# Wind-up walking insect: product brief

**Who and why**
- A gift and design-shop brand wants a clockwork insect for office desks, sold to ages 14 and up.
- Buyers watch it cross papers, books and keyboards. The moving works are the attraction and must stay in view.

**What it must do**
- Walk on after it tumbles onto its back.
- Climb onto a 20 mm thick book from a full wind.
- Run for at least 8 s and 1.5 m on a level desk.
- From one full wind, at the shaft that drives the legs: 28 N·mm for the first 2.5 turns, then 10 N·mm for 9.5 turns.
- Wind by hand with nothing loose to lose, and no battery.

**Limits**
- Body and legs, in any position and without feelers: 200 x 95 x 95 mm.
- Mass: 80 g at most.
- Dry indoor use. It will fall off desks, 750 mm onto a hard floor.
- Life: 500 full winds.
- The tips of legs and feelers must not be sharp.

**Volume and price**
- 50,000 a year, in two orders.
- The shelf price is fixed at about €18, so the toy may cost €3.50 ex works. The brand compares offers before each order, and a piece that neither moves nor shows will be questioned.

**Who makes it**
- A clockwork-toy maker.
- Assembly is bench work with hand presses. Nothing may need measuring or adjusting there.
- Tooling must be paid back by the first 100,000 toys, so pieces should share tools where they can.

The designer's answer:

# From the brief to the walking insect

## What the weight asks of the legs

I aim at 70 g. With the farthest point of a foot 40.7 mm from its axle, lifting the whole toy on one leg takes 0.070 x 9.81 x 40.7 = 28 N·mm, which is the brief's rating. The pieces add up to 76 g, which takes 30 N·mm. At the 80 g limit it would take 32 N·mm, so mass matters more than the limit suggests.

The rated work is (28 x 2.5 + 10 x 9.5) x 2π = 1.04 J at the legs.

## Legs that work either way up

| Choice | Option | Verdict |
|---|---|---|
| Legs | Crank and linkage | Steps on one side only; stuck on its back |
| | **Rimless wheels of three legs** | The same above and below; a foot reaches over a book's edge |
| Axles | Three, all wheels in line | Foot circles of 81.4 mm must not meet: 3 x 81.4 = 244 mm long, over 200 |
| | **Three, 46 mm apart, middle wheels further out** | 92 + 81.4 = 173 mm long |
| Drive to the rear axle | One 68-tooth idler | Fits the 46 mm, but adds a second wheel that hangs 11 mm below the frame and can catch |
| | **Three small idlers** | Stay within 1 mm of the frame's height |

The leg planes lie 52 mm apart at front and rear and 75 mm in the middle. The 4.4 mm boots of neighbouring wheels then pass with 11.5 − 4.4 = 7.1 mm between them. The outer boots pass the inner ends of the middle hubs by 3.3 mm.

A wheel stands lowest on the toe of one boot and the knee of the next, with its axle 38.5 x cos 52.7° + 2.2 = 25.5 mm up. Even then the largest gear, 17.5 mm in radius, clears the desk by 8.0 mm. The left and right wheels are staggered by 60° at front and rear and by 15° in the middle.

Axles are 2 mm wire. In normal use, winding loads them most: I estimate 55 N·mm, or 9 N at the rim of a 12 mm hub, 30 mm outside the wall. That gives 9 x 30 / 0.785 = 344 MPa, so they are hardened.

## A spring with no key and no drum

A key can be lost, and a drum costs a drawn piece that hides the works. The spring therefore lies open, caged by four lugs cut from the left plate. A finger turns a middle wheel backwards and winds it through the same gears that drive the legs.

The strip is 0.3 x 6 mm and about 840 mm long. At 1,260 MPa it gives 1,260 x 6 x 0.3² / 6 = 113 N·mm. Through 68:24 teeth that is 40 N·mm at the legs, or about 35 after friction. I estimate 20 N·mm at half wind.

The wind is 4.15 turns of the spring, or 4.15 x 68 / 24 = 11.8 turns of the legs.

The spring hooks under a single tooth on the main gear's core. If someone pushes the run-down toy onward, a ramp lifts the hook out and the core turns freely. The next winding catches it again.

## Reaching the tail, then slowing the run

The main gear drives the front and middle axles directly. Gears of 24:20:28:20:24 teeth carry the drive on to the rear axle. Three idlers keep its direction.

Left alone, the spring would spend itself at once. A wheel on the rear axle drives a governor 43/8 x 41/8 x 39/9 = 119 times faster. The modules fall from 0.4 to 0.35 and 0.3 as the load falls.

The governor carries a half-disc of zinc, 0.77 g·mm out of balance. At 75 rpm of the legs it turns at 8,950 rpm and presses on its pivots with 0.77 x 10⁻⁶ x 937² = 0.68 N. With friction of 0.2 on a 0.76 mm radius, that costs 0.68 x 0.2 x 0.76 x 119 = 12 N·mm at the legs. The drag grows with the square of speed and needs no setting at the bench.

## Two plates that hold everything

Two 0.5 mm stainless plates stand 14 mm apart, with flanges turned outward for stiffness. The space between them stays open above and below, so the gears show. Two rivets locate the plates; bent tabs close the jaws and tail.

Shafts run in plain pierced holes, which saves eighteen bushes towards the €3.50. Play is 0.1 mm on axles and 0.08 mm on the tail's pivots. Thrust faces leave 0.4 mm of end play.

## Materials and processes

| Pieces | Material | Process, and what it asks |
|---|---|---|
| Side plates | Stainless 304, 0.5 mm | Progressive die; notches where flanges end or the tail rises |
| Mainspring | Spring steel 301 | Coiled from hook to eye |
| Main, axle and rear gears, large idler, second step gear | Acetal | Moulded; 1° draft on hubs; all but the step gear hollowed to even walls |
| Small idlers, first step gear, sleeve | PA6 | Moulded |
| Hubs | PA6 | Moulded round three legs; one tool for all six |
| Boots | TPE | Moulded round the knee; one tool for all 18 |
| Axles, idler pins | 23MnB4 | Headed with a collar, knurled, hardened, plated |
| Arbor | C45 square bar | Sawn, journals turned |
| Legs, feelers | Spring steel 301 wire | Wire former |
| Governor | Brass C360 pinion, zinc weight | Hobbed; weight die-cast round it |
| Rivets; eyelets | Stainless 304; brass C260 | Cold headed; drawn from strip |
| Feeler mount | DC01, 0.4 mm | Progressive die, painted |

No finished parts are bought, only raw stock. There are no cables.

## Assembly without measuring

1. Roll an eyelet into each plate. Press the axle and rear gears, small idlers and main gear onto their shafts, each to its stop.
2. Lay the left plate in a nest with the anchor rivet standing up. Push the spring in between the lugs, its eye over the rivet.
3. Stand the shafts in their holes, the arbor first.
4. Lay on the right plate, pass the tie rivet through the large idler, peen both rivets and bend the tabs.
5. Fit the feelers with their mount.
6. Press on the sleeve, against a spacer, and the six leg sets. A flat on each axle end sets the wheel's angle.
7. Oil the pivots and coils, wind and try.

The frame is riveted shut. Owners can oil it, but a broken gear or spring means a new toy.

## Check against the brief

| Target | Verdict |
|---|---|
| Works in view | Met: open frame, no drum |
| Walks on its back | To be tested. The wheels reach past the body on both sides and the feelers must bend aside; it then goes tail first |
| 20 mm book | To be tested; the spring can lift the whole toy on one leg for just under 2 turns, not 2.5 |
| 8 s and 1.5 m | To be tested; estimate 10 s and 2 m |
| 28 N·mm for 2.5 turns | To be tested. A straight line from 35 through 20 N·mm leaves 28.6, a thin margin |
| 10 N·mm for 9.5 turns more | Missed. The same line falls to 10 N·mm after 9.8 turns in all, so this stage lasts 7.3; the whole wind is 11.8 turns, not 12 |
| Hand wound, no loose key, no battery | Met |
| 200 x 95 x 95 mm | Met: 173 x 82 x 81 mm, with end play |
| 80 g | To be weighed; estimated at 76 g |
| Dry indoor use | Met: all steel is stainless, nickel-plated or painted |
| 750 mm fall | Missed at full wind: to land on one boot with only 7 N, which already puts 55 MPa on the main teeth, takes 0.076 x 9.81 x 750 / 7 = 80 mm of give, twice a leg's reach. The slipping drive described below must cover this too. Legs and feelers are spring wire; whether the axles bend has to be worked out, then tested |
| 500 winds | Missed: a hard push at full wind can strip the main teeth. The strip works at 1,260 MPa and is still to be tested |
| No sharp tips | Met: 2.2 mm of TPE beyond each leg's end; each feeler ends in a loop with the wire turned back |
| €3.50 | Not costed. Served by pierced bearings, no drum or key, and shared hub and boot tools |
| 50,000 a year, tools paid back by 100,000 toys | Not costed; served by the same shared tools |
| No measuring or adjusting | Met: collars, flats, bore ends, the nest and the sleeve's spacer set every position |

To hold 10 N·mm up to the twelfth turn, the mainspring may lose only (28 − 10) / 9.5 = 1.9 N·mm a turn after the climb, not 2.6. The toy can't be released without such a spring. A longer strip loses less a turn, but each 100 mm adds 100 x 0.3 x 6 x 0.00785 = 1.4 g for the legs to lift, and only 4 g are left to the limit. The strip's length, the room for it between the lugs and the mass to save elsewhere have to be worked out together.

Two weak spots remain, and I accept only the second. The fully wound coil is the only winding stop, and there is no slipping clutch. I estimate that 7 N more on a boot at that point puts 55 MPa on the main teeth, against 65 for acetal; a harder push can strip them. Before release, the drive must be made to slip above the 55 N·mm of winding but before the teeth give. Where it slips, and how its grip stays between those two for 500 winds with oil about, has to be worked out and tried. The model doesn't have either change yet: it still has the spring that falls short of the twelfth turn, and no slipping clutch. The pace also falls as the spring runs down, because the governor softens the change but doesn't remove it.

design.py (build123d, millimetres) builds the pieces and their assembly, and ends with product, the parts list, where each made piece names the folder of its shop programs. Its other words: bodies: what moves as one, the first standing still; joins: how the copies of a body hold; joints: a tree, each at 0 in the pose drawn; couples: gears, screws, belts and cables; rolls: how it runs on the floor; springs: their two ends; order: each copy with the way it comes from, and how far; show: about six seconds of the product at work; along: threaded on before the wire is fixed; wobbles: wheels off centre; yearly: how many are made in a year; spec: the ratings, loads, sizes and flows of such a product. Part 1 of 2:

FILE: design.py
"""Wind-up climbing insect: a clock spring drives three axles, each with two rimless wheels of three legs.

Pieces are drawn as seen from the toy's right: X forward, Y up, Z across to the right. The middle axle is the origin.
"""

from collections import namedtuple
from math import acos, atan2, ceil, cos, degrees, pi, radians, sin, sqrt, tan

from build123d import *


# Frame: two stamped side plates
SHEET, BEND_R = 0.5, 0.5
INNER = 14  # between the plates
HEIGHT = 13
K_FACTOR = 0.38
BEND_LENGTH = pi / 2 * (BEND_R + K_FACTOR * SHEET)  # of a bend, in the flat
FOLD = SHEET + BEND_R  # from the start of a bend to its outer face
EDGE = HEIGHT / 2 - FOLD  # where the flanges start to bend
TOP_FLANGE, BOTTOM_FLANGE = 2, 2.5  # beyond the bend
TOP_FLANGE_X, BOTTOM_FLANGE_X = 54, 50  # front ends
KINK_X, TAIL_RISE, TAIL_TIP = -53.6, 20, 28
RELIEF = 0.8  # the flanges are notched where the tail rises
MOUTH_X = 53.8  # corner of the 90 degree mouth
JAW_FROM, JAW_TO = 3.3, 8  # along the mouth's edges
TAB_WIDTH, TAB_LAP, TAB_PLAY, SLOT_RIM = 2.4, 1, 0.25, 0.9
SLOT_WIDTH = SHEET + TAB_PLAY  # the two rivets locate the plates, the tabs only hold them
CORNER_FILL = 0.85  # what the rounded corner of a bent-over tab takes of its length, in thicknesses
FLAT_TAB = SHEET + TAB_LAP + CORNER_FILL * SHEET
LIP_LAP = 0.6  # the lower lip's tab lies in a notch of the left plate
FLAT_LIP_TAB = SHEET + LIP_LAP + CORNER_FILL * SHEET
BOSS_D, BOSS_HEIGHT = 8, 0.8
CAGE_R = 14.4  # four lugs hold the spring's coils to this radius
TOP_LUG_WIDTH, TOP_LUG_LENGTH, LOW_LUG_WIDTH, LOW_LUG_LENGTH, LOW_LUG_Y = 2.4, 3.6, 1.8, 3, -3
LUG_GAP = 0.6  # punched round each lug
LUG_TAPER = 0.09  # of each edge, per mm
CAP_SEAM = 0.1  # between the two halves of the tail cap
EYE, EYELET_D, EYELET_BORE, EYELET_HEAD, EYELET_RIM, EYELET_LIP = (50.7, 2.2), 2.8, 2.2, 5.4, 4, 0.4

# Gear train: module, teeth, profile shift, and what comes off each tooth for backlash
Gear = namedtuple("Gear", "module teeth shift thinning")
PRESSURE_ANGLE = 20
MAIN_GEAR, AXLE_GEAR, SMALL_IDLER, LARGE_IDLER = (Gear(0.5, teeth, 0, 0.04) for teeth in (68, 24, 20, 28))
# The governor's three meshes get finer as their load falls
TAKE_OFF, FIRST_PINION = Gear(0.4, 43, -0.3, 0.08), Gear(0.4, 8, 0.3, 0)
FIRST_WHEEL, SECOND_PINION = Gear(0.35, 41, -0.3, 0.07), Gear(0.35, 8, 0.3, 0)
SECOND_WHEEL, GOVERNOR_PINION = Gear(0.3, 39, -0.3, 0.06), Gear(0.3, 9, 0.3, 0)
END_PLAY = 0.4
SHOULDER = (INNER - END_PLAY) / 2  # every shaft's thrust faces lie here, on both sides, but for the arbor's left one, which lies deeper, in the boss
MAIN_FACE, AXLE_FACE, IDLER_FACE, REAR_FACE = (-0.2, 4.6), (-2.5, 5), (-1.4, 3.6), (-2, 3.6)  # teeth from and to, across
TAKE_OFF_FACE, FIRST_FACE, SECOND_FACE = (-6.5, REAR_FACE[0]), (4.2, 6), (-3, -1.2)
FIRST_PINION_FACE, SECOND_PINION_FACE = (-SHOULDER, 1), (SECOND_FACE[1], SHOULDER)
GEAR_HUB_D, GEAR_WEB, GEAR_RIM, STEP_SHAFT_D, STEP_SHANK_D = 4.6, 1.5, 1.1, 2.8, 4.3
SMALL_HUB_DS, LARGE_HUB_DS = (3.6, 4.4), (GEAR_HUB_D, 5.4)  # left and right; the take-off wheel passes a small idler's left end
IDLER_RING_D, MAIN_RING_D = 3.8, 4.8  # thrust rings, which keep the gates on the hubs' ends off the right wall
MAIN_POCKETS, MAIN_POCKET_R, MAIN_POCKET_DEPTH, MAIN_RIB = 10, (7, 14), 2.4, 1.4  # behind the spring, which runs on the ribs
DRAFT, LEAD_IN, ROOT_FILLET = 1, 0.2, 0.35
RUNNING_PLAY, PIVOT_PLAY, IDLER_PLAY = 0.1, 0.08, 0.15  # axles and arbor; the tail's pivots; the large idler on its rivet
PRESS_FIT, KNURL_FIT, FLATS_FIT = 0.08, 0.2, 0.05  # interference on a plain round, on a knurl's crests, and across flats

# Shafts. All pivots and the spring's coils are oiled.
AXLE_D, AXLE_POINT = 2, 0.3
# A knurl is drawn as a plain band at its crests
KNURL_D, KNURL_LENGTH = 2.26, 7  # a gear slides freely along the wire, and only these crests bite into it
COLLAR_D, COLLAR_THICK = 3, 0.6  # stops the gear, and takes the thrust at the right wall
COLLAR_Z = SHOULDER - COLLAR_THICK
GEAR_BORE = KNURL_D - KNURL_FIT
END_D, END_FLAT = 1.9, 0.65  # the knurled ends pass through gear, walls and sleeve; a flat clocks each hub
ARBOR_AF, ARBOR_LENGTH, ARBOR_HOLE = 2.4, 21, 3
JOURNAL_D = ARBOR_HOLE - RUNNING_PLAY  # the square's corners are turned to this where it runs in the walls
ARBOR_SEAT = (-5, 6.5)  # the full square, in the main gear
PIN_LENGTH = 20  # of the same wire as the axles
PIVOT_HOLE, PIVOT_OUT, GOVERNOR_PIVOT_OUT = 1.6, 0.8, 1.5
PIVOT_D = PIVOT_HOLE - PIVOT_PLAY
WEIGHT_R, WEIGHT_THICK, WEIGHT_Z, WEIGHT_DRAFT = 4.8, 2, -0.4, 2
WEIGHT_HUB_R, WEIGHT_FILLET = 2.8, 0.6  # the weight is half a disc on a hub
GROOVE_D, GROOVE_WIDTH = 2.7, 0.9  # round the governor's pinion, under the weight
SLEEVE_D, SLEEVE_LENGTH = 4.6, 5.5
Rivet = namedtuple("Rivet", "head_d head_h shank_d tail_d set_d set_h hollow_d")
TIE_RIVET, ANCHOR_RIVET = Rivet(3.8, 0.8, 2.4, 1.8, 2.8, 0.5, 1.1), Rivet(2.6, 0.6, 2, 1.4, 2, 0.4, 0)
RIVET_PLAY, RIVET_LEAD_IN = 0.05, 0.1

# Mainspring, run down
STRIP_THICK, STRIP_WIDTH, STRIP_Z = 0.3, 6, -3.6
CORE_D, CORE_END, CORE_LEAD_IN, MAIN_HUB_DS = 11, -6.7, 0.4, (4.8, 7.4)
CORE_POCKETS, CORE_POCKET_D, CORE_POCKET_R, CORE_POCKET_ANGLES = 4, 2, 3.7, (50, 220)
HOOK_R, HOOK_WRAP, TANG = 4 * STRIP_THICK, 120, 0.3  # the inner end hooks under the core's one tooth
TOOTH_UNDERCUT, RAMP_ANGLE = 0.6, 120  # the tooth's flank beyond its round nose, and the ramp that leads down to it
HOOK_PRELOAD = 6  # the first half turn is coiled so many degrees tighter than it sits
OPEN_COILS = [6.4, 7, 7.5, 8.1, 8.6, 9.1, 9.6, 9.9, 11.05]  # radius at each half turn; the spiral is drawn in arcs
PACK_PITCH, PACK_HALF_TURNS = 0.45, 14  # the packed coils touch, but are drawn 0.15 apart
PACK_OPENING = 3.5  # out of its cage, each packed half turn opens by so many degrees more than the one before
ANCHOR, EYE_HALF_TURNS, EYE_PULL = (55, -4.7), 3, 30  # the spring's eye is rolled shut round its rivet

# Leg sets
OUTER_TRACK, MIDDLE_TRACK = 52, 75
HUB_D, HUB_RIM, HUB_DOME, HUB_EDGE_R, HUB_BOSS_D, HUB_BOSS_LENGTH = 12, 2, 1.3, 0.6, 8, 4
HUB_BACK = HUB_RIM + HUB_BOSS_LENGTH  # from the legs' plane to the boss's face
AXLE_TIP = 2  # the axle goes so far past the legs' plane, and stops on the floor of its bore
LEGS, LEG_D, KNEE, KNEE_R, FOOT = 3, 1.5, 36.3, 2.5, 12.8
ROOT_CIRCLE, ROOT_LENGTH = 2.5, 5.6
BOOT_D, BOOT_FROM = 4.4, 26
FRONT_LEG, MIDDLE_LEG, REAR_LEG = 49, 33, 35  # first leg on the right, from forward toward up
OUTER_STAGGER, MIDDLE_STAGGER = 60, 15  # the left legs stand so much further on

# Antennae
MOUNT_THICK, MOUNT_WIDTH, MOUNT_FROM, MOUNT_TO = 0.4, 12.6, 3.3, 8.8  # along the upper jaw
MOUNT_TAB_Z, MOUNT_TAB_WIDTH, MOUNT_TAB_AT, MOUNT_TAB_LAP = 3.5, 2, 5.6, 0.6
WIRE_D, WIRE_BEND_R = 0.5, 0.8
MOUNT_TAB = WIRE_D + SHEET - MOUNT_THICK  # beyond its bend, past the antenna's foot and through the jaw
FLAT_MOUNT_TAB = MOUNT_TAB + MOUNT_TAB_LAP + CORNER_FILL * MOUNT_THICK
FOOT_FROM, FOOT_TO = 0.5, 4  # each antenna's foot hooks round a tab and is pinched between mount and jaw
ANTENNA_NECK, ANTENNA_LEAN, ANTENNA_SPREAD = 1.7, 41, 12
COIL_AT, COIL_R, COIL_PITCH, COIL_TURNS = 2.5, 1.9, 0.8, 7
STEM, LOOP_R, LOOP_TIP, LOOP_WRAP = 91, 9.5, 15, 315


def apart(a, b):
    """Centre distance of two gears."""
    return a.module * (a.teeth + b.teeth) / 2


def tail(along, up=0):
    """A point of the raised tail, measured from the kink."""
    rise = radians(TAIL_RISE)
    return Vector(KINK_X - along * cos(rise) + up * sin(rise), along * sin(rise) + up * cos(rise))


def jaw(along, back, side=1):
    """A point behind the upper (side 1) or lower (side -1) edge of the mouth."""
    return Vector(MOUTH_X + (along - back) / sqrt(2), side * (along + back) / sqrt(2))


MIDDLE = Vector(0, 0)
ARBOR = Vector(apart(MAIN_GEAR, AXLE_GEAR), 0)
FRONT = ARBOR * 2
IDLER_1 = Vector(-apart(AXLE_GEAR, SMALL_IDLER), 0)
IDLER_2 = IDLER_1 - Vector(apart(SMALL_IDLER, LARGE_IDLER), 0)
IDLER_3 = IDLER_2 * 2 - IDLER_1
REAR = IDLER_2 * 2
FIRST_ALONG = sqrt(apart(TAKE_OFF, FIRST_PINION) ** 2 - ((REAR.X - KINK_X) * sin(radians(TAIL_RISE))) ** 2) - (REAR.X - KINK_X) * cos(radians(TAIL_RISE))
SECOND_ALONG = FIRST_ALONG + apart(FIRST_WHEEL, SECOND_PINION)
FIRST, SECOND, GOVERNOR = tail(FIRST_ALONG), tail(SECOND_ALONG), tail(SECOND_ALONG + apart(SECOND_WHEEL, GOVERNOR_PINION))


# Sheet pieces. An outline runs anticlockwise and lists corners (point, radius) and folds.
# A fold starts to bend at the line a to b, toward +Z (way 1) or -Z; its tip lists corners (along, beyond the bend, radius).
Fold = namedtuple("Fold", "a b way tip")


def flange(a, b, way, width, first_r=0.3, last_r=0.3):
    return Fold(a, b, way, [(0, width, first_r), ((b - a).length, width, last_r)])


def bridge(a, b, tab_length, way=1, before=0, beyond=0):
    """A fold that spans the frame and ends in a tab. Past its bend it widens by before at a, and by beyond at b."""
    width, span = (b - a).length, INNER - BEND_R
    near, far = (width - TAB_WIDTH) / 2, (width + TAB_WIDTH) / 2
    tab = [(near, span, 0), (near, span + tab_length, 0), (far, span + tab_length, 0), (far, span, 0)]
    first = [(0, CAP_SEAM, 0), (-before, before / 2, 0.3)] * bool(before)
    last = [(width + beyond, beyond / 2, 0.3), (width, CAP_SEAM, 0)] * bool(beyond)
    return Fold(a, b, way, [*first, (-before, span, 0.3), *tab, (width + beyond, span, 0.3), *last])


def fold_axes(fold):
    along = (fold.b - fold.a).normalized()
    return along, Vector(along.Y, -along.X)


def rounded(corners, plane=Plane.XY):
    """A polygon with a radius at each corner."""
    with BuildSketch(plane) as sketch:
        Polygon(*[point for point, _ in corners], align=None)
        for point, radius in corners:
            if radius:
                fillet(sketch.vertices().sort_by_distance(point)[0], radius)
    return sketch.sketch


def web(outline):
    """The flat part of a sheet piece."""
    corners = []
    for item in outline:
        corners += [(item.a, 0), (item.b, 0)] if isinstance(item, Fold) else [item]
    return rounded(corners)


def add_fold(fold, thick=SHEET, radius=BEND_R):
    """Adds a right-angled bend and what lies beyond it to the piece being built."""
    along, out = fold_axes(fold)
    up = Vector(0, 0, fold.way)
    centre = fold.a + up * radius + Vector(0, 0, thick * (fold.way > 0))
    with BuildSketch(Plane(centre, x_dir=out, z_dir=-along * fold.way)) as bend:
        Circle(radius + thick)
        Circle(radius, mode=Mode.SUBTRACT)
        Rectangle(radius + thick, radius + thick, align=(Align.MIN, Align.MAX), mode=Mode.INTERSECT)
    width = (fold.b - fold.a).length
    extrude(bend.sketch, width, dir=along)
    face = Plane(centre + out * radius, x_dir=along, z_dir=out * fold.way)
    corners = [(Vector(0, 0), 0), *[(Vector(u, v), r) for u, v, r in fold.tip], (Vector(width, 0), 0)]
    extrude(rounded(corners, face), thick, dir=out)


def add_clinch(root, across, width, thick, lap):
    """Adds the end of a tab, bent flat toward across; root is the plane in which it leaves its slot."""
    with BuildSketch(Plane(root.origin, x_dir=across, z_dir=across.cross(root.z_dir))) as end:
        with Locations((-thick / 2, 0)):
            Rectangle(thick + lap, thick, align=Align.MIN)
        fillet(end.vertices().sort_by_distance((-thick, thick))[0], thick * 0.9)
    extrude(end.sketch, width / 2, both=True)


KINK_SHIFT = EDGE * tan(radians(TAIL_RISE / 2))
CAP_CORNER, CAP_TIP = TAIL_TIP - FOLD * sqrt(2) - EDGE, TAIL_TIP - FOLD * sqrt(2)
TOP_KINK_GAP, BOTTOM_KINK_GAP = RELIEF + 0.1, RELIEF / 2


def flanges(way, tail_end):
    """Tail bottom, bottom, top and tail top flange of a side plate."""
    return (
        flange(tail(tail_end, -EDGE), tail(BOTTOM_KINK_GAP - KINK_SHIFT, -EDGE), way, BOTTOM_FLANGE, first_r=1.5),
        flange(Vector(KINK_X - KINK_SHIFT + BOTTOM_KINK_GAP, -EDGE), Vector(BOTTOM_FLANGE_X, -EDGE), way, BOTTOM_FLANGE, last_r=2),
        flange(Vector(TOP_FLANGE_X, EDGE), Vector(KINK_X + KINK_SHIFT + TOP_KINK_GAP, EDGE), way, TOP_FLANGE, first_r=1.5),
        flange(tail(KINK_SHIFT + TOP_KINK_GAP, EDGE), tail(tail_end, EDGE), way, TOP_FLANGE, last_r=1.2),
    )


def relief(x, side, way):
    """The notch beside a flange's front end, where the wall goes on at full height."""
    return [(Vector(x + RELIEF, side * EDGE), 0), (Vector(x + RELIEF, side * HEIGHT / 2), 0.3)][::way]


def bridges(tab_length=SHEET):
    """Upper jaw and the two halves of the tail cap."""
    inset = RELIEF / 3
    closing = inset * sqrt(2) + BEND_R - CAP_SEAM / sqrt(2)
    return (
        bridge(jaw(JAW_FROM, FOLD), jaw(JAW_TO, FOLD), tab_length),
        bridge(tail(CAP_CORNER + inset, EDGE - inset), tail(CAP_TIP - inset, inset), tab_length, beyond=closing),
        bridge(tail(CAP_TIP - inset, -inset), tail(CAP_CORNER + inset, inset - EDGE), tab_length, before=closing),
    )


def lower_lip(tab_length=SHEET):
    return bridge(jaw(JAW_TO, FOLD, -1), jaw(JAW_FROM, FOLD, -1), tab_length, way=-1)


def left_outline(tab_length=SHEET):
    near, far = ((JAW_FROM + JAW_TO + side * (TAB_WIDTH + TAB_PLAY)) / 2 for side in (-1, 1))
    depth = (SHEET + SLOT_WIDTH) / 2
    notch = [(jaw(along, back, -1), 0) for along, back in ((far, 0), (far, depth), (near, depth), (near, 0))]
    tail_bottom, bottom, top, tail_top = flanges(-1, CAP_CORNER - RELIEF / 2)
    upper_jaw, cap_top, cap_end = bridges(tab_length)
    return [
        tail_bottom, bottom, *relief(BOTTOM_FLANGE_X, -1, 1),
        (Vector(MOUTH_X + HEIGHT / 2, -HEIGHT / 2), 0.5), *notch, (jaw(FOLD, 0, -1), 0.3), (jaw(FOLD, FOLD), 0.3),
        upper_jaw, (Vector(upper_jaw.b.X - RELIEF / 4, HEIGHT / 2), 0), *relief(TOP_FLANGE_X, 1, -1),
        top, tail_top, cap_top, cap_end,
    ]


def right_outline(tab_length=SHEET):
    tail_end = CAP_CORNER - 2 * RELIEF
    tail_bottom, bottom, top, tail_top = flanges(1, tail_end)
    lip = lower_lip(tab_length)
    rim = SLOT_RIM * sqrt(2)
    shoulder = [(tail(tail_end + RELIEF, EDGE), 0), (tail(tail_end + RELIEF, HEIGHT / 2), 0.3), (tail(TAIL_TIP + rim - HEIGHT / 2, HEIGHT / 2), 1)]
    lower_shoulder = [(tail(TAIL_TIP + rim - HEIGHT / 2, -HEIGHT / 2), 1), (tail(tail_end + RELIEF, -HEIGHT / 2), 0.3), (tail(tail_end + RELIEF, -EDGE), 0)]
    return [
        tail_bottom, bottom, *relief(BOTTOM_FLANGE_X, -1, 1), (Vector(lip.a.X - RELIEF / 4, -HEIGHT / 2), 0),
        lip, (jaw(-FOLD, -SLOT_RIM), 0.3),
        (Vector(MOUTH_X + rim + HEIGHT / 2, HEIGHT / 2), 0.8), *relief(TOP_FLANGE_X, 1, -1),
        top, tail_top, *shoulder, (tail(TAIL_TIP + rim), 2), *lower_shoulder,
    ]


def top_lugs():
    """Two lugs over the spring. Each is cut from the wall, stays on the top flange and swings inward with it."""
    reach = sqrt(CAGE_R**2 - (HEIGHT / 2 - SHEET) ** 2) + TOP_LUG_WIDTH / 2
    return [Vector(ARBOR.X + side * reach, EDGE + BEND_LENGTH) for side in (1, -1)]


def flange_slits():
    return [root.X + side * (TOP_LUG_WIDTH + LUG_GAP) / 2 for root, side in zip(top_lugs(), (1, -1))]


def low_lugs():
    """Two lugs beside the spring, cut from the wall and bent inward."""
    reach = sqrt(CAGE_R**2 - (LOW_LUG_Y + LOW_LUG_WIDTH / 2) ** 2) + FOLD
    ends = [(ARBOR + Vector(side * reach, LOW_LUG_Y), Vector(0, side * LOW_LUG_WIDTH / 2)) for side in (1, -1)]
    inset = LUG_TAPER * (BEND_LENGTH + LOW_LUG_LENGTH)
    tip = [(along, LOW_LUG_LENGTH, LOW_LUG_WIDTH / 2 - inset - 0.1) for along in (inset, LOW_LUG_WIDTH - inset)]
    return [Fold(middle + half, middle - half, 1, tip) for middle, half in ends]


def tongue(root, out, width, length, back=0):
    """Corners of a tapered, round-ended tongue that points along out, from back behind its root."""
    across, wide, narrow = Vector(-out.Y, out.X), width / 2, width / 2 - LUG_TAPER * length
    base, tip, radius = root - out * back, root + out * length, narrow - 0.1
    return [(base - across * wide, 0), (tip - across * narrow, radius), (tip + across * narrow, radius), (base + across * wide, 0)]


def lug_blanks():
    """Root, direction, width, length in the flat and relief of each lug."""
    top = [(root, Vector(0, -1), TOP_LUG_WIDTH, BEND_LENGTH + TOP_LUG_LENGTH, 0) for root in top_lugs()]
    return top + [((lug.a + lug.b) / 2, fold_axes(lug)[1], LOW_LUG_WIDTH, BEND_LENGTH + LOW_LUG_LENGTH, LUG_GAP / 2) for lug in low_lugs()]


def plate_holes(left):
    """Centre and diameter of each round hole."""
    holes = [(at, AXLE_D + RUNNING_PLAY) for at in (FRONT, MIDDLE, REAR, IDLER_1, IDLER_3)]
    holes += [(at, PIVOT_HOLE) for at in (FIRST, SECOND, GOVERNOR)]
    holes += [(ARBOR, ARBOR_HOLE), (Vector(EYE), EYELET_D + RIVET_PLAY)]
    holes += [(IDLER_2, (TIE_RIVET.tail_d if left else TIE_RIVET.shank_d) + RIVET_PLAY)]
    return holes + [(Vector(ANCHOR), (ANCHOR_RIVET.shank_d if left else ANCHOR_RIVET.tail_d) + RIVET_PLAY)]


def tab_middle(fold):
    """Where a bridge's tab passes through the other plate."""
    return (fold.a + fold.b) / 2 + fold_axes(fold)[1] * (BEND_R + SHEET / 2)


def heading(way):
    return degrees(atan2(way.Y, way.X))


def make_left_plate(clinched=True):
    outline = left_outline(SHEET if clinched else FLAT_TAB)
    with BuildPart() as plate:
        extrude(web(outline), SHEET, dir=(0, 0, 1))
        for fold in outline:
            if isinstance(fold, Fold):
                add_fold(fold)
        # Raised boss round the arbor
        with BuildSketch(Plane.XY.offset(SHEET)):
            with Locations(ARBOR):
                Circle(BOSS_D / 2 + BOSS_HEIGHT)
        extrude(amount=-SHEET, mode=Mode.SUBTRACT)
        with BuildSketch(Plane(ARBOR, x_dir=(1, 0, 0), z_dir=(0, -1, 0))):
            foot, top = BOSS_D / 2 + BOSS_HEIGHT, BOSS_D / 2
            Polygon((0, -BOSS_HEIGHT), (top, -BOSS_HEIGHT), (foot, 0), (foot, SHEET), (top, SHEET - BOSS_HEIGHT), (0, SHEET - BOSS_HEIGHT), align=None)
        revolve(axis=Axis(ARBOR, (0, 0, 1)))
        # Lugs that cage the spring
        for root, out, width, length, back in lug_blanks():
            window = rounded(tongue(root, out, width + 2 * LUG_GAP, length + LUG_GAP, back), Plane.XY.offset(-BEND_R))
            extrude(window, FOLD, dir=(0, 0, 1), mode=Mode.SUBTRACT)
            if back:
                extrude(rounded([(at, 0) for at, _ in tongue(root, out, width, 0, back)]), SHEET, dir=(0, 0, 1))
        for lug in low_lugs():
            add_fold(lug)
        for root in top_lugs():
            lug = tongue(Vector(root.X, -BEND_R), Vector(0, 1), TOP_LUG_WIDTH, BEND_LENGTH + TOP_LUG_LENGTH)
            extrude(rounded(lug, Plane.XZ.offset(-HEIGHT / 2)), SHEET, dir=(0, -1, 0))
        with BuildSketch(Plane.XZ.offset(-HEIGHT / 2)):  # the flange is slit beside each top lug
            with Locations(*[(x, -BEND_R) for x in flange_slits()]):
                Rectangle(LUG_GAP, TOP_FLANGE, align=(Align.CENTER, Align.MAX))
        extrude(amount=SHEET, mode=Mode.SUBTRACT)
        # Holes for the shafts, the rivets and the eyelet
        with BuildSketch():
            for at, d in plate_holes(left=True):
                with Locations(at):
                    Circle(d / 2)
        extrude(amount=SHEET + BOSS_HEIGHT, both=True, mode=Mode.SUBTRACT)
        # Slots for the antenna mount
        with BuildSketch(Plane(jaw(MOUNT_TAB_AT, 0) + Vector(0, 0, SHEET + INNER / 2), x_dir=(0, 0, 1), z_dir=(-1, 1, 0))):
            with GridLocations(2 * MOUNT_TAB_Z, 0, 2, 1):
                Rectangle(MOUNT_TAB_WIDTH + TAB_PLAY, SLOT_WIDTH)
        extrude(amount=SHEET, mode=Mode.SUBTRACT)
        if clinched:
            for fold in bridges():
                add_clinch(Plane(tab_middle(fold) + Vector(0, 0, INNER + 2 * SHEET)), -fold_axes(fold)[1], TAB_WIDTH, SHEET, TAB_LAP)
    return plate.part


def make_right_plate(clinched=True):
    outline = right_outline(SHEET if clinched else FLAT_LIP_TAB)
    with BuildPart() as plate:
        extrude(web(outline), SHEET, dir=(0, 0, 1))
        for fold in outline:
            if isinstance(fold, Fold):
                add_fold(fold)
        with BuildSketch():
            for at, d in plate_holes(left=False):
                with Locations(at):
                    Circle(d / 2)
            for fold in bridges():
                with Locations(tab_middle(fold)):
                    Rectangle(TAB_WIDTH + TAB_PLAY, SLOT_WIDTH, rotation=heading(fold.b - fold.a))
        extrude(amount=SHEET, mode=Mode.SUBTRACT)
        if clinched:
            lip = lower_lip()
            add_clinch(Plane(tab_middle(lip) - Vector(0, 0, INNER + SHEET), z_dir=(0, 0, -1)), -fold_axes(lip)[1], TAB_WIDTH, SHEET, LIP_LAP)
    return plate.part


def mount_outline(tab_length):
    """X runs across the toy, Y up the jaw."""
    root, half = MOUNT_TAB_AT + MOUNT_THICK * 1.5, MOUNT_WIDTH / 2
    apron = MOUNT_TAB_Z - MOUNT_TAB_WIDTH / 2 - RELIEF
    left, right = (flange(Vector(z - MOUNT_TAB_WIDTH / 2, root), Vector(z + MOUNT_TAB_WIDTH / 2, root), -1, tab_length, 0, 0) for z in (-MOUNT_TAB_Z, MOUNT_TAB_Z))
    return [
        (Vector(-half, root), 0.4), left, (Vector(-apron, root), 0), (Vector(-apron, MOUNT_FROM), 1), (Vector(apron, MOUNT_FROM), 1),
        (Vector(apron, root), 0), right, (Vector(half, root), 0.4), (Vector(half, MOUNT_TO), 0.4), (Vector(-half, MOUNT_TO), 0.4),
    ]


def make_antenna_mount(clinched=True):
    outline = mount_outline(MOUNT_TAB if clinched else FLAT_MOUNT_TAB)
    with BuildPart() as mount:
        extrude(web(outline), MOUNT_THICK, dir=(0, 0, 1))
        for fold in outline:
            if isinstance(fold, Fold):
                add_fold(fold, MOUNT_THICK, MOUNT_THICK)
        if clinched:
            for z in (-MOUNT_TAB_Z, MOUNT_TAB_Z):
                add_clinch(Plane((z, MOUNT_TAB_AT, -WIRE_D - SHEET), z_dir=(0, 0, -1)), Vector(0, -1), MOUNT_TAB_WIDTH, MOUNT_THICK, MOUNT_TAB_LAP)
    return mount.part


def make_eyelet():
    """Brass eyelet as rolled over; its head bears on z = 0."""
    with BuildPart() as eyelet:
        with BuildSketch(Plane.XZ) as section:
            bore, barrel, back = EYELET_BORE / 2, EYELET_D / 2, -SHEET - EYELET_LIP
            Polygon((bore, back), (EYELET_RIM / 2, back), (EYELET_RIM / 2, -SHEET), (barrel, -SHEET), (barrel, 0), (EYELET_HEAD / 2, 0), (EYELET_HEAD / 2, SHEET), (bore, SHEET), align=None)
            rims = section.vertices().group_by(Axis.Y)
            fillet(rims[0] + rims[-1], EYELET_LIP - 0.05)
        revolve(axis=Axis.Z)
    return eyelet.part


def make_rivet(size, peened=True):
    """Shouldered rivet. Its head bears on z = 0, its shoulder carries the far plate."""
    shoulder, far = -SHEET - INNER, -2 * SHEET - INNER
    tip = far - size.set_h * (1 if peened else 0.95 * (size.set_d / size.tail_d) ** 2)
    with BuildPart() as rivet:
        Cylinder(size.head_d / 2, size.head_h, align=(Align.CENTER, Align.CENTER, Align.MIN))
        fillet(rivet.edges().sort_by(Axis.Z)[-1], size.head_h * 0.7)
        Cylinder(size.shank_d / 2, -shoulder, align=(Align.CENTER, Align.CENTER, Align.MAX))
        chamfer(rivet.edges().sort_by(Axis.Z)[0], RIVET_LEAD_IN)
        Cylinder(size.tail_d / 2, -tip, align=(Align.CENTER, Align.CENTER, Align.MAX))
        if peened:
            with Locations((0, 0, far)):
                Cylinder(size.set_d / 2, size.set_h, align=(Align.CENTER, Align.CENTER, Align.MAX))
            fillet(rivet.edges().sort_by(Axis.Z)[0], size.set_h * 0.6)
        else:
            chamfer(rivet.edges().sort_by(Axis.Z)[0], LEAD_IN)
        if size.hollow_d:
            with Locations((0, 0, tip)):
                Cone(size.hollow_d / 2, 0, size.hollow_d / 2, align=(Align.CENTER, Align.CENTER, Align.MIN), mode=Mode.SUBTRACT)
    return rivet.part


def make_tie_rivet():
    return make_rivet(TIE_RIVET)


def make_anchor_rivet():
    return make_rivet(ANCHOR_RIVET)


# Gears
def root_r(gear):
    return gear.module * (gear.teeth / 2 - 1.25 + gear.shift)


def tip_r(gear):
    return gear.module * (gear.teeth / 2 + 1 + gear.shift)


def toothed(gear):
    """Outline of an involute gear, with a tooth on +X."""
    pressure, pitch_r = radians(PRESSURE_ANGLE), gear.module * gear.teeth / 2
    base_r = pitch_r * cos(pressure)

    def flank(r, side):
        roll = acos(min(base_r / r, 1))
        half = (pi / 2 + 2 * gear.shift * tan(pressure)) / gear.teeth - gear.thinning / (2 * pitch_r) + tan(pressure) - pressure - tan(roll) + roll
        return Vector(r * cos(half), side * r * sin(half))

    root, tip = root_r(gear), tip_r(gear)
    deepest = root + gear.module / 4  # that the mating tips reach; the root is rounded below it
    low, step = max(base_r, deepest), 360 / gear.teeth
    tooth = [Edge.make_three_point_arc(flank(low, side), flank((low + tip) / 2, side), flank(tip, side)) for side in (1, -1)]
    tooth.append(Edge.make_three_point_arc(flank(tip, 1), (tip, 0), flank(tip, -1)))
    if low > deepest:
        tooth += [Edge.make_line(flank(low, side), flank(deepest, side)) for side in (1, -1)]
    tooth.append(Edge.make_three_point_arc(flank(deepest, 1), Vector(root, 0).rotate(Axis.Z, step / 2), flank(deepest, -1).rotate(Axis.Z, step)))
    with BuildSketch() as outline:
        make_face([edge.rotate(Axis.Z, step * k) for k in range(gear.teeth) for edge in tooth])
    return outline.sketch


def add_teeth(gear, face):
    extrude(Pos(Z=face[0]) * toothed(gear), face[1] - face[0], dir=(0, 0, 1))


def add_stub(d, start, end):
    """Adds a drafted round hub that is d across at its free end."""
    with BuildSketch(Plane.XY.offset(end)) as end_face:
        Circle(d / 2)
    extrude(end_face.sketch, start - end, taper=-DRAFT)


def core_out(gear, end, floor):
    """Hollows a wide gear from one end, down to its web."""
    with BuildSketch(Plane.XY.offset(end)) as mouth:
        Circle(root_r(gear) - GEAR_RIM)
    extrude(mouth.sketch, floor - end, taper=DRAFT, mode=Mode.SUBTRACT)


def round_roots(part, *heights):
    """Rounds the inside corners where hubs and rims stand on a web."""
    rings = [edge for edge in part.edges().filter_by(GeomType.CIRCLE) if edge.is_closed]
    fillet([ring for ring in rings if any(abs(ring.arc_center.Z - z) < 1e-3 for z in heights)], ROOT_FILLET)


def cut_socket(section, mouth, floor):
    """Cuts a bore of that section from one height to another, with a lead-in at its mouth."""
    way = 1 if floor > mouth else -1
    extrude(Pos(Z=mouth) * section, abs(floor - mouth), dir=(0, 0, way), mode=Mode.SUBTRACT)
    extrude(Pos(Z=mouth + way * LEAD_IN) * section, -way * LEAD_IN, taper=-30, mode=Mode.SUBTRACT)


def disc(d):
    with BuildSketch() as outline:
        Circle(d / 2)
    return outline.sketch


def add_hub(hub_ds, web, bore=GEAR_BORE, ring_d=0):
    """Adds the hub on both sides of a gear's web, and bores it. On the right it ends at its shaft's collar, or in a thrust ring."""
    for hub_d, z in zip(hub_ds, (-SHOULDER, COLLAR_Z)):
        add_stub(hub_d, sum(web) / 2, z)
    if ring_d:
        add_stub(ring_d, COLLAR_Z, SHOULDER)
    for z in (-SHOULDER, SHOULDER if ring_d else COLLAR_Z):
        cut_socket(disc(bore), z, 0)


def web_of(face):
    return [(sum(face) + side * GEAR_WEB) / 2 for side in (-1, 1)]


def make_spur(gear, face, hub_ds, bore=GEAR_BORE, ring_d=0):
    with BuildPart() as spur:
        add_teeth(gear, face)
        for z, floor in zip(face, web_of(face)):
            core_out(gear, z, floor)
        add_hub(hub_ds, web_of(face), bore, ring_d)
        round_roots(spur, *web_of(face))
    return spur.part


def make_axle_gear():
    return make_spur(AXLE_GEAR, AXLE_FACE, (GEAR_HUB_D, GEAR_HUB_D))


def make_small_idler():
    return make_spur(SMALL_IDLER, IDLER_FACE, SMALL_HUB_DS)


def make_large_idler():
    return make_spur(LARGE_IDLER, IDLER_FACE, LARGE_HUB_DS, TIE_RIVET.shank_d + IDLER_PLAY, IDLER_RING_D)


REAR_WEB = (REAR_FACE[0] - GEAR_WEB, REAR_FACE[0])


def make_rear_gear():
    """Axle gear with the governor's take-off wheel."""
    with BuildPart() as gear:
        add_teeth(TAKE_OFF, TAKE_OFF_FACE)
        add_teeth(AXLE_GEAR, REAR_FACE)
        core_out(TAKE_OFF, TAKE_OFF_FACE[0], REAR_WEB[0])
        core_out(AXLE_GEAR, REAR_FACE[1], REAR_WEB[1])
        add_hub((GEAR_HUB_D, GEAR_HUB_D), REAR_WEB)
        round_roots(gear, *REAR_WEB)
    return gear.part


def polar(r, angle):
    return Vector(r, 0).rotate(Axis.Z, angle)


def on_hook(r, beyond):
    """A point at radius r from the nose of the core's tooth, carried straight on past the end of the wrap."""
    return Vector(CORE_D / 2 - HOOK_R, 0) + polar(r, -HOOK_WRAP) + polar(beyond, -HOOK_WRAP - 90)


def square(size):
    with BuildSketch() as outline:
        Rectangle(size, size)
    return outline.sketch


def wheel_pocket():
    """The room between two ribs of the main gear."""
    side = Plane.XY.offset(MAIN_FACE[0])
    with BuildPart() as pocket:
        with BuildSketch(side) as outline:
            Circle(MAIN_POCKET_R[1])
            Circle(MAIN_POCKET_R[0], mode=Mode.SUBTRACT)
            for way in (1, -1):
                split(bisect_by=Plane((0, 0, 0), z_dir=polar(1, way * (180 / MAIN_POCKETS - 90))).offset(MAIN_RIB / 2))
            fillet(outline.vertices(), 1)
        extrude(amount=MAIN_POCKET_DEPTH)
        draft(pocket.faces().filter_by(Plane.XY, reverse=True), side, DRAFT)
        fillet(pocket.faces().sort_by(Axis.Z)[-1].edges(), 2 * ROOT_FILLET)
    return pocket.part


def make_main_gear():
    """Gear and spring core in one. The core is a ratchet of one tooth: winding draws the spring's hook in under the tooth.
    If the run-down toy is pushed on, the ramp lifts the hook out and the core turns under it; the next winding catches it again."""
    core_r, hub_end, pocket = CORE_D / 2, -SHOULDER - BOSS_HEIGHT, wheel_pocket()
    with BuildPart() as gear:
        add_teeth(MAIN_GEAR, MAIN_FACE)
        # Core, with its notch
        with Locations((0, 0, CORE_END)):
            Cylinder(core_r, MAIN_FACE[0] - CORE_END, align=(Align.CENTER, Align.CENTER, Align.MIN))
        round_roots(gear, MAIN_FACE[0])
        with BuildSketch(Plane.XY.offset(CORE_END)):
            with BuildLine():
                TangentArc(polar(core_r, -RAMP_ANGLE), on_hook(HOOK_R, TOOTH_UNDERCUT), tangent=polar(1, 90 - RAMP_ANGLE))
                Line(on_hook(HOOK_R, TOOTH_UNDERCUT), on_hook(HOOK_R, 0))
                CenterArc((core_r - HOOK_R, 0), HOOK_R, -HOOK_WRAP, HOOK_WRAP)
                Polyline((core_r, 0), (CORE_D, 0), polar(CORE_D, -RAMP_ANGLE / 2), polar(CORE_D, -RAMP_ANGLE), polar(core_r, -RAMP_ANGLE))
            make_face()
        extrude(amount=MAIN_FACE[0] - CORE_END, dir=(0, 0, 1), mode=Mode.SUBTRACT)
        chamfer(gear.faces().sort_by(Axis.Z)[0].edges(), CORE_LEAD_IN)
        with BuildSketch(Plane.XY.offset(CORE_END)):
            with PolarLocations(CORE_POCKET_R, CORE_POCKETS, CORE_POCKET_ANGLES[0], CORE_POCKET_ANGLES[1] - CORE_POCKET_ANGLES[0], endpoint=True):
                Circle(CORE_POCKET_D / 2)
        extrude(amount=MAIN_FACE[0] - CORE_END, taper=DRAFT, mode=Mode.SUBTRACT)
        with PolarLocations(0, MAIN_POCKETS):
            add(pocket, mode=Mode.SUBTRACT)
        # Hub; its left end runs in the boss of the wall
        add_stub(MAIN_HUB_DS[0], CORE_END, hub_end)
        add_stub(MAIN_HUB_DS[1], MAIN_FACE[1], COLLAR_Z)
        add_stub(MAIN_RING_D, COLLAR_Z, SHOULDER)
        round_roots(gear, MAIN_FACE[1])
        cut_socket(square(ARBOR_AF - FLATS_FIT), SHOULDER, ARBOR_SEAT[0])
        cut_socket(disc(JOURNAL_D - FLATS_FIT) & square(ARBOR_AF - FLATS_FIT), hub_end, ARBOR_SEAT[0])
    return gear.part


def make_step_gear(wheel, face, pinion, pinion_face):
    """Wheel, pinion, shaft and pivots in one moulding. The pinion runs out to one wall."""
    outer, inner = sorted(pinion_face, key=abs, reverse=True)
    with BuildPart() as gear:
        add_teeth(wheel, face)
        add_teeth(pinion, pinion_face)
        add_stub(STEP_SHAFT_D, sum(face) / 2, -outer)
        if inner not in face:
            add_stub(STEP_SHANK_D, sum(face) / 2, inner)
        Cylinder(PIVOT_D / 2, INNER + 2 * (SHEET + PIVOT_OUT))
        ends = gear.faces().sort_by(Axis.Z)
        chamfer(ends[0].edges() + ends[-1].edges(), LEAD_IN)
    return gear.part


def make_first_step_gear():
    return make_step_gear(FIRST_WHEEL, FIRST_FACE, FIRST_PINION, FIRST_PINION_FACE)


def make_second_step_gear():
    return make_step_gear(SECOND_WHEEL, SECOND_FACE, SECOND_PINION, SECOND_PINION_FACE)


GOVERNOR_END = INNER / 2 + SHEET + GOVERNOR_PIVOT_OUT
GROOVE_Z = WEIGHT_Z + WEIGHT_THICK / 2


def make_governor_pinion():
    """Its teeth run from wall to wall. They and a groove key the weight that is cast round them."""
    with BuildPart() as pinion:
        add_teeth(GOVERNOR_PINION, (-SHOULDER, SHOULDER))
        with BuildSketch(Plane.XY.offset(GROOVE_Z)):
            Circle(WEIGHT_HUB_R)
            Circle(GROOVE_D / 2, mode=Mode.SUBTRACT)
        extrude(amount=GROOVE_WIDTH / 2, both=True, mode=Mode.SUBTRACT)
        Cylinder(PIVOT_D / 2, 2 * GOVERNOR_END)
        ends = pinion.faces().sort_by(Axis.Z)
        chamfer(ends[0].edges() + ends[-1].edges(), LEAD_IN)
    return pinion.part


def make_governor_weight(hollow=True):
    pinion = make_governor_pinion()
    with BuildPart() as weight:
        with BuildSketch(Plane.XY.offset(WEIGHT_Z)) as outline:
            Circle(WEIGHT_R)
            Rectangle(WEIGHT_R, 2 * WEIGHT_R, align=(Align.MIN, Align.CENTER), mode=Mode.INTERSECT)
            Circle(WEIGHT_HUB_R)
            fillet(outline.vertices().filter_by_position(Axis.X, -0.01, 0.01), WEIGHT_FILLET)
        extrude(amount=WEIGHT_THICK)
        draft(weight.faces().filter_by(Plane.XY, reverse=True), Plane.XY.offset(WEIGHT_Z), WEIGHT_DRAFT)
        if hollow:
            add(pinion, mode=Mode.SUBTRACT)
    return weight.part


def make_sleeve():
    with BuildPart() as sleeve:
        with BuildSketch(Plane.XZ) as section:
            bore, narrow = (AXLE_D - PRESS_FIT) / 2, SLEEVE_D / 2 - SLEEVE_LENGTH * tan(radians(DRAFT))
            Polygon((bore, 0), (SLEEVE_D / 2, 0), (narrow, SLEEVE_LENGTH), (bore, SLEEVE_LENGTH), align=None)
            chamfer(section.vertices().group_by(Axis.X)[0], LEAD_IN)
        revolve(axis=Axis.Z)
    return sleeve.part


def make_arbor():
    """Drawn square bar. Toward each end its corners are turned round, and run in the wall."""
    end, journal, corners = ARBOR_LENGTH / 2, JOURNAL_D / 2, ARBOR_AF
    with BuildPart() as arbor:
        extrude(square(ARBOR_AF), end, both=True)
        with BuildSketch(Plane.XZ):
            for shoulder, tip in zip(ARBOR_SEAT, (-end, end)):
                point = tip - AXLE_POINT * tip / end
                Polygon((journal, shoulder), (corners, shoulder), (corners, tip), (journal - AXLE_POINT, tip), (journal, point), align=None)
        revolve(axis=Axis.Z, mode=Mode.SUBTRACT)
    return arbor.part


def shaft_profile(end, grip=0):
    """Radius and height along a headed shaft: points, the gear's knurl and collar, and at each end a thinner length for a hub."""
    wire, thin, knurl, collar = AXLE_D / 2, (END_D if grip else AXLE_D) / 2, KNURL_D / 2, COLLAR_D / 2
    outer = [(thin, end - grip), (wire, end - grip - LEAD_IN)][::-1] * bool(grip) + [(thin, end - AXLE_POINT), (thin - AXLE_POINT, end), (0, end)]
    seat = COLLAR_Z - KNURL_LENGTH
    middle = [(wire, seat - AXLE_POINT), (knurl, seat), (knurl, COLLAR_Z), (collar, COLLAR_Z), (collar, SHOULDER), (wire, SHOULDER)]
    return [(r, -z) for r, z in outer[::-1]] + middle + outer


def make_shaft(end, grip=0, stagger=0):
    """The right end's flat faces +X, and the left end's is turned by the stagger."""
    with BuildPart() as shaft:
        with BuildSketch(Plane.XZ):
            Polygon(*shaft_profile(end, grip), align=None)
        revolve(axis=Axis.Z)
        if grip:
            with Locations(Pos(Z=end - grip / 2), Pos(Z=grip / 2 - end) * Rot(Z=stagger)):
                with Locations((END_FLAT, 0)):
                    Box(END_D, END_D, grip, align=(Align.MIN, Align.CENTER, Align.CENTER), mode=Mode.SUBTRACT)
    return shaft.part


HUB_GRIP = HUB_BACK + AXLE_TIP


def make_idler_pin():
    return make_shaft(PIN_LENGTH / 2)


def make_outer_axle():
    return make_shaft(OUTER_TRACK / 2 + AXLE_TIP, HUB_GRIP, OUTER_STAGGER)


def make_middle_axle():
    return make_shaft(MIDDLE_TRACK / 2 + AXLE_TIP, HUB_GRIP, MIDDLE_STAGGER)


# Wire and strip. A route is its start, heading, side of the first bend, and moves as the wire former makes them.
Route = namedtuple("Route", "start heading toward moves")


def route_path(route):
    at, ahead, side = Vector(route.start), Vector(route.heading).normalized(), Vector(route.toward).normalized()
    edges = []
    for word, size, *bend in route.moves:
        if word == "FEED":
            edges.append(Edge.make_line(at, at + ahead * size))
            at += ahead * size
        elif word == "TURN":
            side = side.rotate(Axis((0, 0, 0), ahead), size)
        else:
            radius, pitch = (*bend, 0)[:2]
            axle, centre = Axis((0, 0, 0), ahead.cross(side)), at + side * radius
            steps = ceil(size / 24) if pitch else 2
            points = [centre - side.rotate(axle, a) * radius + axle.direction * (pitch * a / 360) for a in (size * k / steps for k in range(steps + 1))]
            onward = ahead.rotate(axle, size)
            if pitch:
                run = [radians(size) * radius * k / steps for k in range(steps + 1)]
                edges.append(Edge.make_spline(points, [ahead, onward], parameters=run, scale=False))
            else:
                edges.append(Edge.make_three_point_arc(*points))
            at, ahead, side = points[-1], onward, side.rotate(axle, size)
    return Wire(edges)


def make_wire(route, d):
    with BuildPart() as wire:
        with BuildSketch(Plane(route.start, z_dir=route.heading)):
            Circle(d / 2)
        sweep(path=route_path(route))
    return wire.part


def leg_route(hand):
    """Root along the axle, shank along X, foot along Y; hand is 1 for a right leg and -1 for a left one."""
    return Route((ROOT_CIRCLE, 0, -hand * ROOT_LENGTH), (0, 0, hand), (1, 0, 0), [
        ("FEED", ROOT_LENGTH - KNEE_R), ("BEND", 90, KNEE_R), ("FEED", KNEE - ROOT_CIRCLE - 2 * KNEE_R),
        ("TURN", hand * 90), ("BEND", 90, KNEE_R), ("FEED", FOOT - KNEE_R)])


def make_right_leg():
    return make_wire(leg_route(1), LEG_D)


def make_left_leg():
    return make_wire(leg_route(-1), LEG_D)


BOOT_ROUTE = Route((BOOT_FROM, 0, 0), (1, 0, 0), (0, 1, 0), [("FEED", KNEE - KNEE_R - BOOT_FROM), ("BEND", 90, KNEE_R), ("FEED", FOOT - KNEE_R)])


def make_boot(hollow=True):
    """Moulded round the knee and foot of its leg."""
    with BuildPart() as boot:
        add(make_wire(BOOT_ROUTE, BOOT_D))
        with BuildSketch(Plane.XY):
            with Locations((KNEE, FOOT)):
                Circle(BOOT_D / 2)
                Rectangle(BOOT_D, BOOT_D, align=Align.MIN, mode=Mode.INTERSECT)
        revolve(axis=Axis((KNEE, 0, 0), (0, 1, 0)))
        fillet(boot.faces().sort_by(Axis.X)[0].edges(), 0.4)
        if hollow:
            add(make_wire(BOOT_ROUTE, LEG_D), mode=Mode.SUBTRACT)
    return boot.part


def make_hub(hollow=True):
    """Moulded in one round the bent roots of three legs, which lie in z = 0. The roots' ends show in the boss."""
    leg, slope = make_right_leg(), tan(radians(DRAFT))
    rim, boss = HUB_D / 2 - HUB_RIM * slope, HUB_BOSS_D / 2
    with BuildSketch() as bore:
        Circle((END_D - KNURL_FIT) / 2)
        with Locations((END_FLAT, 0)):
            Rectangle(END_D, END_D, align=(Align.MIN, Align.CENTER), mode=Mode.SUBTRACT)
    with BuildPart() as hub:
        with BuildSketch(Plane.XZ) as section:
            with BuildLine():
                Polyline((0, HUB_RIM + HUB_DOME), (0, -HUB_BACK), (boss - HUB_BOSS_LENGTH * slope, -HUB_BACK), (boss, -HUB_RIM), (rim, -HUB_RIM), (HUB_D / 2, 0), (rim, HUB_RIM))
                TangentArc((0, HUB_RIM + HUB_DOME), (rim, HUB_RIM), tangent=(1, 0))
            make_face()
            for corner, radius in (((rim, HUB_RIM), 2 * HUB_EDGE_R), ((rim, -HUB_RIM), HUB_EDGE_R), ((boss, -HUB_RIM), HUB_EDGE_R), ((boss, -HUB_BACK), LEAD_IN)):
                fillet(section.vertices().sort_by_distance(corner)[0], radius)
        revolve(axis=Axis.Z)
        cut_socket(bore.sketch, -HUB_BACK, AXLE_TIP)
        with Locations((0, 0, -HUB_BACK)):
            with PolarLocations(ROOT_CIRCLE, LEGS):
                Cylinder(LEG_D / 2, HUB_BACK - ROOT_LENGTH, align=(Align.CENTER, Align.CENTER, Align.MIN), mode=Mode.SUBTRACT)
        if hollow:
            with PolarLocations(0, LEGS):
                add(leg, mode=Mode.SUBTRACT)
    return hub.part


COILS = [(CORE_D + STRIP_THICK) / 2, *OPEN_COILS, *(OPEN_COILS[-1] + PACK_PITCH / 2 * (k + 1) for k in range(PACK_HALF_TURNS))]
SPRING_TURN = -90 - 180 * (len(COILS) - 1)  # the outer coil ends straight below the arbor
HOOK_MID_R = HOOK_R + STRIP_THICK / 2


def spring_route():
    """Hook, spiral of half turns, a long arc to the lower jaw, and the eye."""
    eye = Vector(ANCHOR) - polar(HOOK_R - ANCHOR_RIVET.shank_d / 2, EYE_PULL)
    eye_radii = [HOOK_MID_R + PACK_PITCH / 2 * k for k in range(EYE_HALF_TURNS)][::-1]
    forward, up = eye.X - ARBOR.X, eye.Y + COILS[-1]
    arc_r = (forward**2 + up**2 - eye_radii[0] ** 2) / (2 * (up - eye_radii[0]))
    return Route(on_hook(HOOK_MID_R, TANG), polar(1, 90 - HOOK_WRAP), polar(1, 180 - HOOK_WRAP), [
        ("FEED", TANG), ("BEND", HOOK_WRAP, HOOK_MID_R), *[("BEND", 180, (a + b) / 2) for a, b in zip(COILS, COILS[1:])],
        ("BEND", degrees(atan2(forward, arc_r - up)), arc_r), *[("BEND", 180, radius) for radius in eye_radii]])


def make_mainspring():
    route = spring_route()
    with BuildPart() as spring:
        with BuildSketch(Plane(route.start, x_dir=route.toward, z_dir=route.heading)):
            Rectangle(STRIP_THICK, STRIP_WIDTH)
        sweep(path=route_path(route))
    return spring.part


def antenna_route(hand):
    """The foot lies on the jaw, X across and Y up it; hand is 1 for the right antenna and -1 for the left one."""
    entry_r = (COIL_R**2 - WIRE_BEND_R**2) / (2 * COIL_R)
    entry = 180 - degrees(atan2(WIRE_BEND_R, entry_r))
    lead = LOOP_R * tan(radians(180 - LOOP_WRAP / 2))
    loop_pitch = WIRE_BEND_R * 360 / LOOP_WRAP
    foot = [("FEED", FOOT_TO - FOOT_FROM), ("BEND", 180, WIRE_BEND_R), ("TURN", 180), ("BEND", 90 + ANTENNA_SPREAD, WIRE_BEND_R)]
    neck = [("FEED", ANTENNA_NECK), ("TURN", hand * 90), ("BEND", 45 - ANTENNA_LEAN, LOOP_R), ("TURN", -hand * 90), ("FEED", COIL_AT)]
    coil = [
        ("BEND", 90, WIRE_BEND_R), ("TURN", hand * 90), ("BEND", entry, entry_r), ("BEND", 360 * COIL_TURNS, COIL_R, hand * COIL_PITCH),
        ("BEND", entry, entry_r), ("TURN", hand * 90), ("BEND", 90, WIRE_BEND_R),
    ]
    stem = [("FEED", STEM), ("TURN", hand * (2 * entry + 90)), ("BEND", LOOP_TIP, LOOP_R), ("TURN", hand * 90), ("FEED", lead + WIRE_BEND_R)]
    loop = [("BEND", LOOP_WRAP, LOOP_R, hand * loop_pitch), ("FEED", lead), ("TURN", -hand * 90), ("BEND", 180, WIRE_BEND_R), ("FEED", 2 * WIRE_D)]
    return Route((hand * FOOT_FROM, MOUNT_TAB_AT - WIRE_BEND_R, 0), (hand, 0, 0), (0, 1, 0), foot + neck + coil + stem + loop)


def make_right_antenna():
    return make_wire(antenna_route(1), WIRE_D)


def make_left_antenna():
    return make_wire(antenna_route(-1), WIRE_D)

def boot_depth(leg):
    angle = radians(leg)
    knee = -(KNEE - KNEE_R) * sin(angle) - KNEE_R * cos(angle) + KNEE_R
    toe = -KNEE * sin(angle) - FOOT * cos(angle)
    return max(knee, toe) + BOOT_D / 2


AXLES = [(FRONT, OUTER_TRACK, FRONT_LEG, OUTER_STAGGER), (MIDDLE, MIDDLE_TRACK, MIDDLE_LEG, MIDDLE_STAGGER), (REAR, OUTER_TRACK, REAR_LEG, OUTER_STAGGER)]
LEG_SETS = [(at, hand * track / 2, turn + stagger * (hand < 0)) for hand in (-1, 1) for at, track, turn, stagger in AXLES]  # left three, then right three
AXLE_HEIGHT = max(boot_depth(turn + 360 / LEGS * k) for _, _, turn in LEG_SETS for k in range(LEGS))
BODY = Pos(Z=AXLE_HEIGHT) * Plane.YZ.location


def place(at, z=0, turn=0, flip=False):
    return BODY * Pos(at.X, at.Y, z) * Rot(Z=turn) * Rot(X=180 * flip)


def meshed(gear, at, driver, driver_at, driver_turn):
    """The angle at which a gear's teeth fall into its driver's gaps."""
    line = heading(at - driver_at)
    return line + 180 + 180 / gear.teeth - (driver_turn - line) * driver.teeth / gear.teeth


FRONT_TURN = meshed(AXLE_GEAR, FRONT, MAIN_GEAR, ARBOR, SPRING_TURN)
MIDDLE_TURN = meshed(AXLE_GEAR, MIDDLE, MAIN_GEAR, ARBOR, SPRING_TURN)
IDLER_1_TURN = meshed(SMALL_IDLER, IDLER_1, AXLE_GEAR, MIDDLE, MIDDLE_TURN)
IDLER_2_TURN = meshed(LARGE_IDLER, IDLER_2, SMALL_IDLER, IDLER_1, IDLER_1_TURN)
IDLER_3_TURN = meshed(SMALL_IDLER, IDLER_3, LARGE_IDLER, IDLER_2, IDLER_2_TURN)
REAR_TURN = meshed(AXLE_GEAR, REAR, SMALL_IDLER, IDLER_3, IDLER_3_TURN)
FIRST_TURN = meshed(FIRST_PINION, FIRST, TAKE_OFF, REAR, REAR_TURN)
SECOND_TURN = meshed(SECOND_PINION, SECOND, FIRST_WHEEL, FIRST, FIRST_TURN)
GOVERNOR_TURN = meshed(GOVERNOR_PINION, GOVERNOR, SECOND_WHEEL, SECOND, SECOND_TURN)

HUBS = [place(at, z, turn, flip=z < 0) for at, z, turn in LEG_SETS]
LEG_PLACES = [place(at, z, turn + 360 / LEGS * k) for at, z, turn in LEG_SETS for k in range(LEGS)]
MOUNT = BODY * Plane(jaw(0, SHEET + WIRE_D), x_dir=(0, 0, 1), z_dir=(-1, 1, 0)).location
ANTENNAE = MOUNT * Pos(Z=-WIRE_D / 2)
WALL = INNER / 2 + SHEET

if __name__ == "__main__":
    eyelet, axle_gear, outer_axle, small_idler, idler_pin = make_eyelet(), make_axle_gear(), make_outer_axle(), make_small_idler(), make_idler_pin()
    hub, left_leg, right_leg, boot = make_hub(), make_left_leg(), make_right_leg(), make_boot()
    assembly = Compound(children=[
        place(MIDDLE, INNER / 2) * make_right_plate(),  # Right plate-1
        place(MIDDLE, -WALL) * make_left_plate(),  # Left plate-1
        *[place(Vector(EYE), hand * WALL, flip=hand < 0) * eyelet for hand in (-1, 1)],  # Eyelet
        place(IDLER_2, WALL) * make_tie_rivet(),  # Tie rivet-1
        place(Vector(ANCHOR), -WALL, flip=True) * make_anchor_rivet(),  # Anchor rivet-1
        place(ARBOR, STRIP_Z, SPRING_TURN) * make_mainspring(),  # Mainspring-1
        place(ARBOR, turn=SPRING_TURN) * make_main_gear(),  # Main gear-1
        place(ARBOR, turn=SPRING_TURN) * make_arbor(),  # Arbor-1
        *[place(at, turn=turn) * outer_axle for at, turn in ((FRONT, FRONT_LEG), (REAR, REAR_LEG))],  # Outer axle
        place(MIDDLE, turn=MIDDLE_LEG) * make_middle_axle(),  # Middle axle-1
        *[place(at, turn=turn) * axle_gear for at, turn in ((FRONT, FRONT_TURN), (MIDDLE, MIDDLE_TURN))],  # Axle gear
        place(REAR, turn=REAR_TURN) * make_rear_gear(),  # Rear gear-1
        *[place(at, turn=turn) * small_idler for at, turn in ((IDLER_1, IDLER_1_TURN), (IDLER_3, IDLER_3_TURN))],  # Small idler
        *[place(at, turn=turn) * idler_pin for at, turn in ((IDLER_1, IDLER_1_TURN), (IDLER_3, IDLER_3_TURN))],  # Idler pin
        place(IDLER_2, turn=IDLER_2_TURN) * make_large_idler(),  # Large idler-1
        place(FIRST, turn=FIRST_TURN) * make_first_step_gear(),  # First step gear-1
        place(SECOND, turn=SECOND_TURN) * make_second_step_gear(),  # Second step gear-1
        place(GOVERNOR, turn=GOVERNOR_TURN) * make_governor_pinion(),  # Governor pinion-1
        place(GOVERNOR, turn=GOVERNOR_TURN) * make_governor_weight(),  # Governor weight-1
        place(MIDDLE, -WALL - END_PLAY, flip=True) * make_sleeve(),  # Sleeve-1
        *[at * hub for at in HUBS],  # Hub
        *[at * left_leg for at in LEG_PLACES[: 3 * LEGS]],  # Left leg
        *[at * right_leg for at in LEG_PLACES[3 * LEGS :]],  # Right leg
        *[at * boot for at in LEG_PLACES],  # Boot
        MOUNT * make_antenna_mount(),  # Antenna mount-1
        ANTENNAE * make_left_antenna(),  # Left antenna-1
        ANTENNAE * make_right_antenna(),  # Right antenna-1
    ])

STEEL, NICKEL, BRASS, CREAM, WHITE, RED = "stainless steel", "nickel", "brass", "#eee8d0 plastic", "white plastic", "#b8202c paint"
SPRING_STEEL = "stainless spring steel 301"
MADE = {
    "Right plate": ("stainless steel 304", STEEL), "Left plate": ("stainless steel 304", STEEL),
    "Tie rivet": ("stainless steel 304", STEEL), "Anchor rivet": ("stainless steel 304", STEEL), "Eyelet": ("brass C260", BRASS),
    "Mainspring": (SPRING_STEEL, STEEL), "Main gear": ("acetal (POM)", CREAM), "Arbor": ("steel C45", NICKEL),
    "Outer axle": ("bolt steel 23MnB4", NICKEL), "Middle axle": ("bolt steel 23MnB4", NICKEL),
    "Axle gear": ("acetal (POM)", WHITE), "Rear gear": ("acetal (POM)", WHITE), "Small idler": ("PA6", WHITE), "Large idler": ("acetal (POM)", WHITE),
    "Idler pin": ("bolt steel 23MnB4", NICKEL), "First step gear": ("PA6", WHITE), "Second step gear": ("acetal (POM)", WHITE),
    "Governor pinion": ("brass C360", BRASS), "Governor weight": ("zinc", "zinc"), "Sleeve": ("PA6", WHITE),
    "Hub": ("PA6", CREAM), "Left leg": (SPRING_STEEL, STEEL), "Right leg": (SPRING_STEEL, STEEL),
    "Boot": ("TPE", "#e6e4ea plastic"), "Antenna mount": ("steel DC01", RED), "Left antenna": (SPRING_STEEL, RED), "Right antenna": (SPRING_STEEL, RED),
}
PIECES = {name: {"folder": name.lower().replace(" ", "_"), "material": material, "finish": finish} for name, (material, finish) in MADE.items()}
for name in ("Right plate", "Left plate", "Tie rivet", "Anchor rivet", "Eyelet", "Antenna mount"):
    PIECES[name]["set"] = True
for name in ("Mainspring", "Left antenna", "Right antenna"):
    PIECES[name]["flexible"] = True

RIGHT, LEFT = [1, 0, 0], [-1, 0, 0]
WIND_TURNS = 4.15  # of the arbor, from run down to coiled tight: nearly 12 turns of the legs
# Coiled tight, the spring gives 113 N mm at 1260 MPa, which is 35 N mm at the legs; half wound it gives 20 there. It stores 1.6 J.
# The governor turns 119 times as fast as the legs. Its weight drags in the pivots, and holds the legs to about 75 rpm: a run of 10 s and 2 m.
# Twirled at 4 turns a second, the legs put 33 MPa on the governor's first pinion. At full wind, 7 N more on a boot puts 55 MPa on the main mesh.
CLIMB_TORQUE, CLIMB_TURNS = 28, 2.5  # lifts 70 g on one leg, for so many turns of the legs from a full wind
WALK_TORQUE, WALK_TURNS = 10, 9.5  # walks it on the flat


def point(at, z=0):
    return list(place(at, z).position)


def legs_of(k):
    """Leg and boot of each of the three legs of leg set k."""
    return [(f"{'Left' if k < 3 else 'Right'} leg-{k % 3 * LEGS + n}", f"Boot-{k * LEGS + n}") for n in range(1, LEGS + 1)]


def leg_set(k):
    return [f"Hub-{k + 1}", *(copy for pair in legs_of(k) for copy in pair)]


def leg_set_steps(k):
    """A boot is moulded on each leg; then three legs lie in the hub's mould."""
    legs, boots = zip(*legs_of(k))
    return [{"put": list(legs)}, *({"put": mouldings, "from": LEFT if k < 3 else RIGHT, "travel": 15} for mouldings in (list(boots), [f"Hub-{k + 1}"]))]


def pressed(name, gear, shaft, travel):
    return {"group": name, "steps": [{"put": [gear]}, {"put": [shaft], "from": RIGHT, "travel": travel}]}
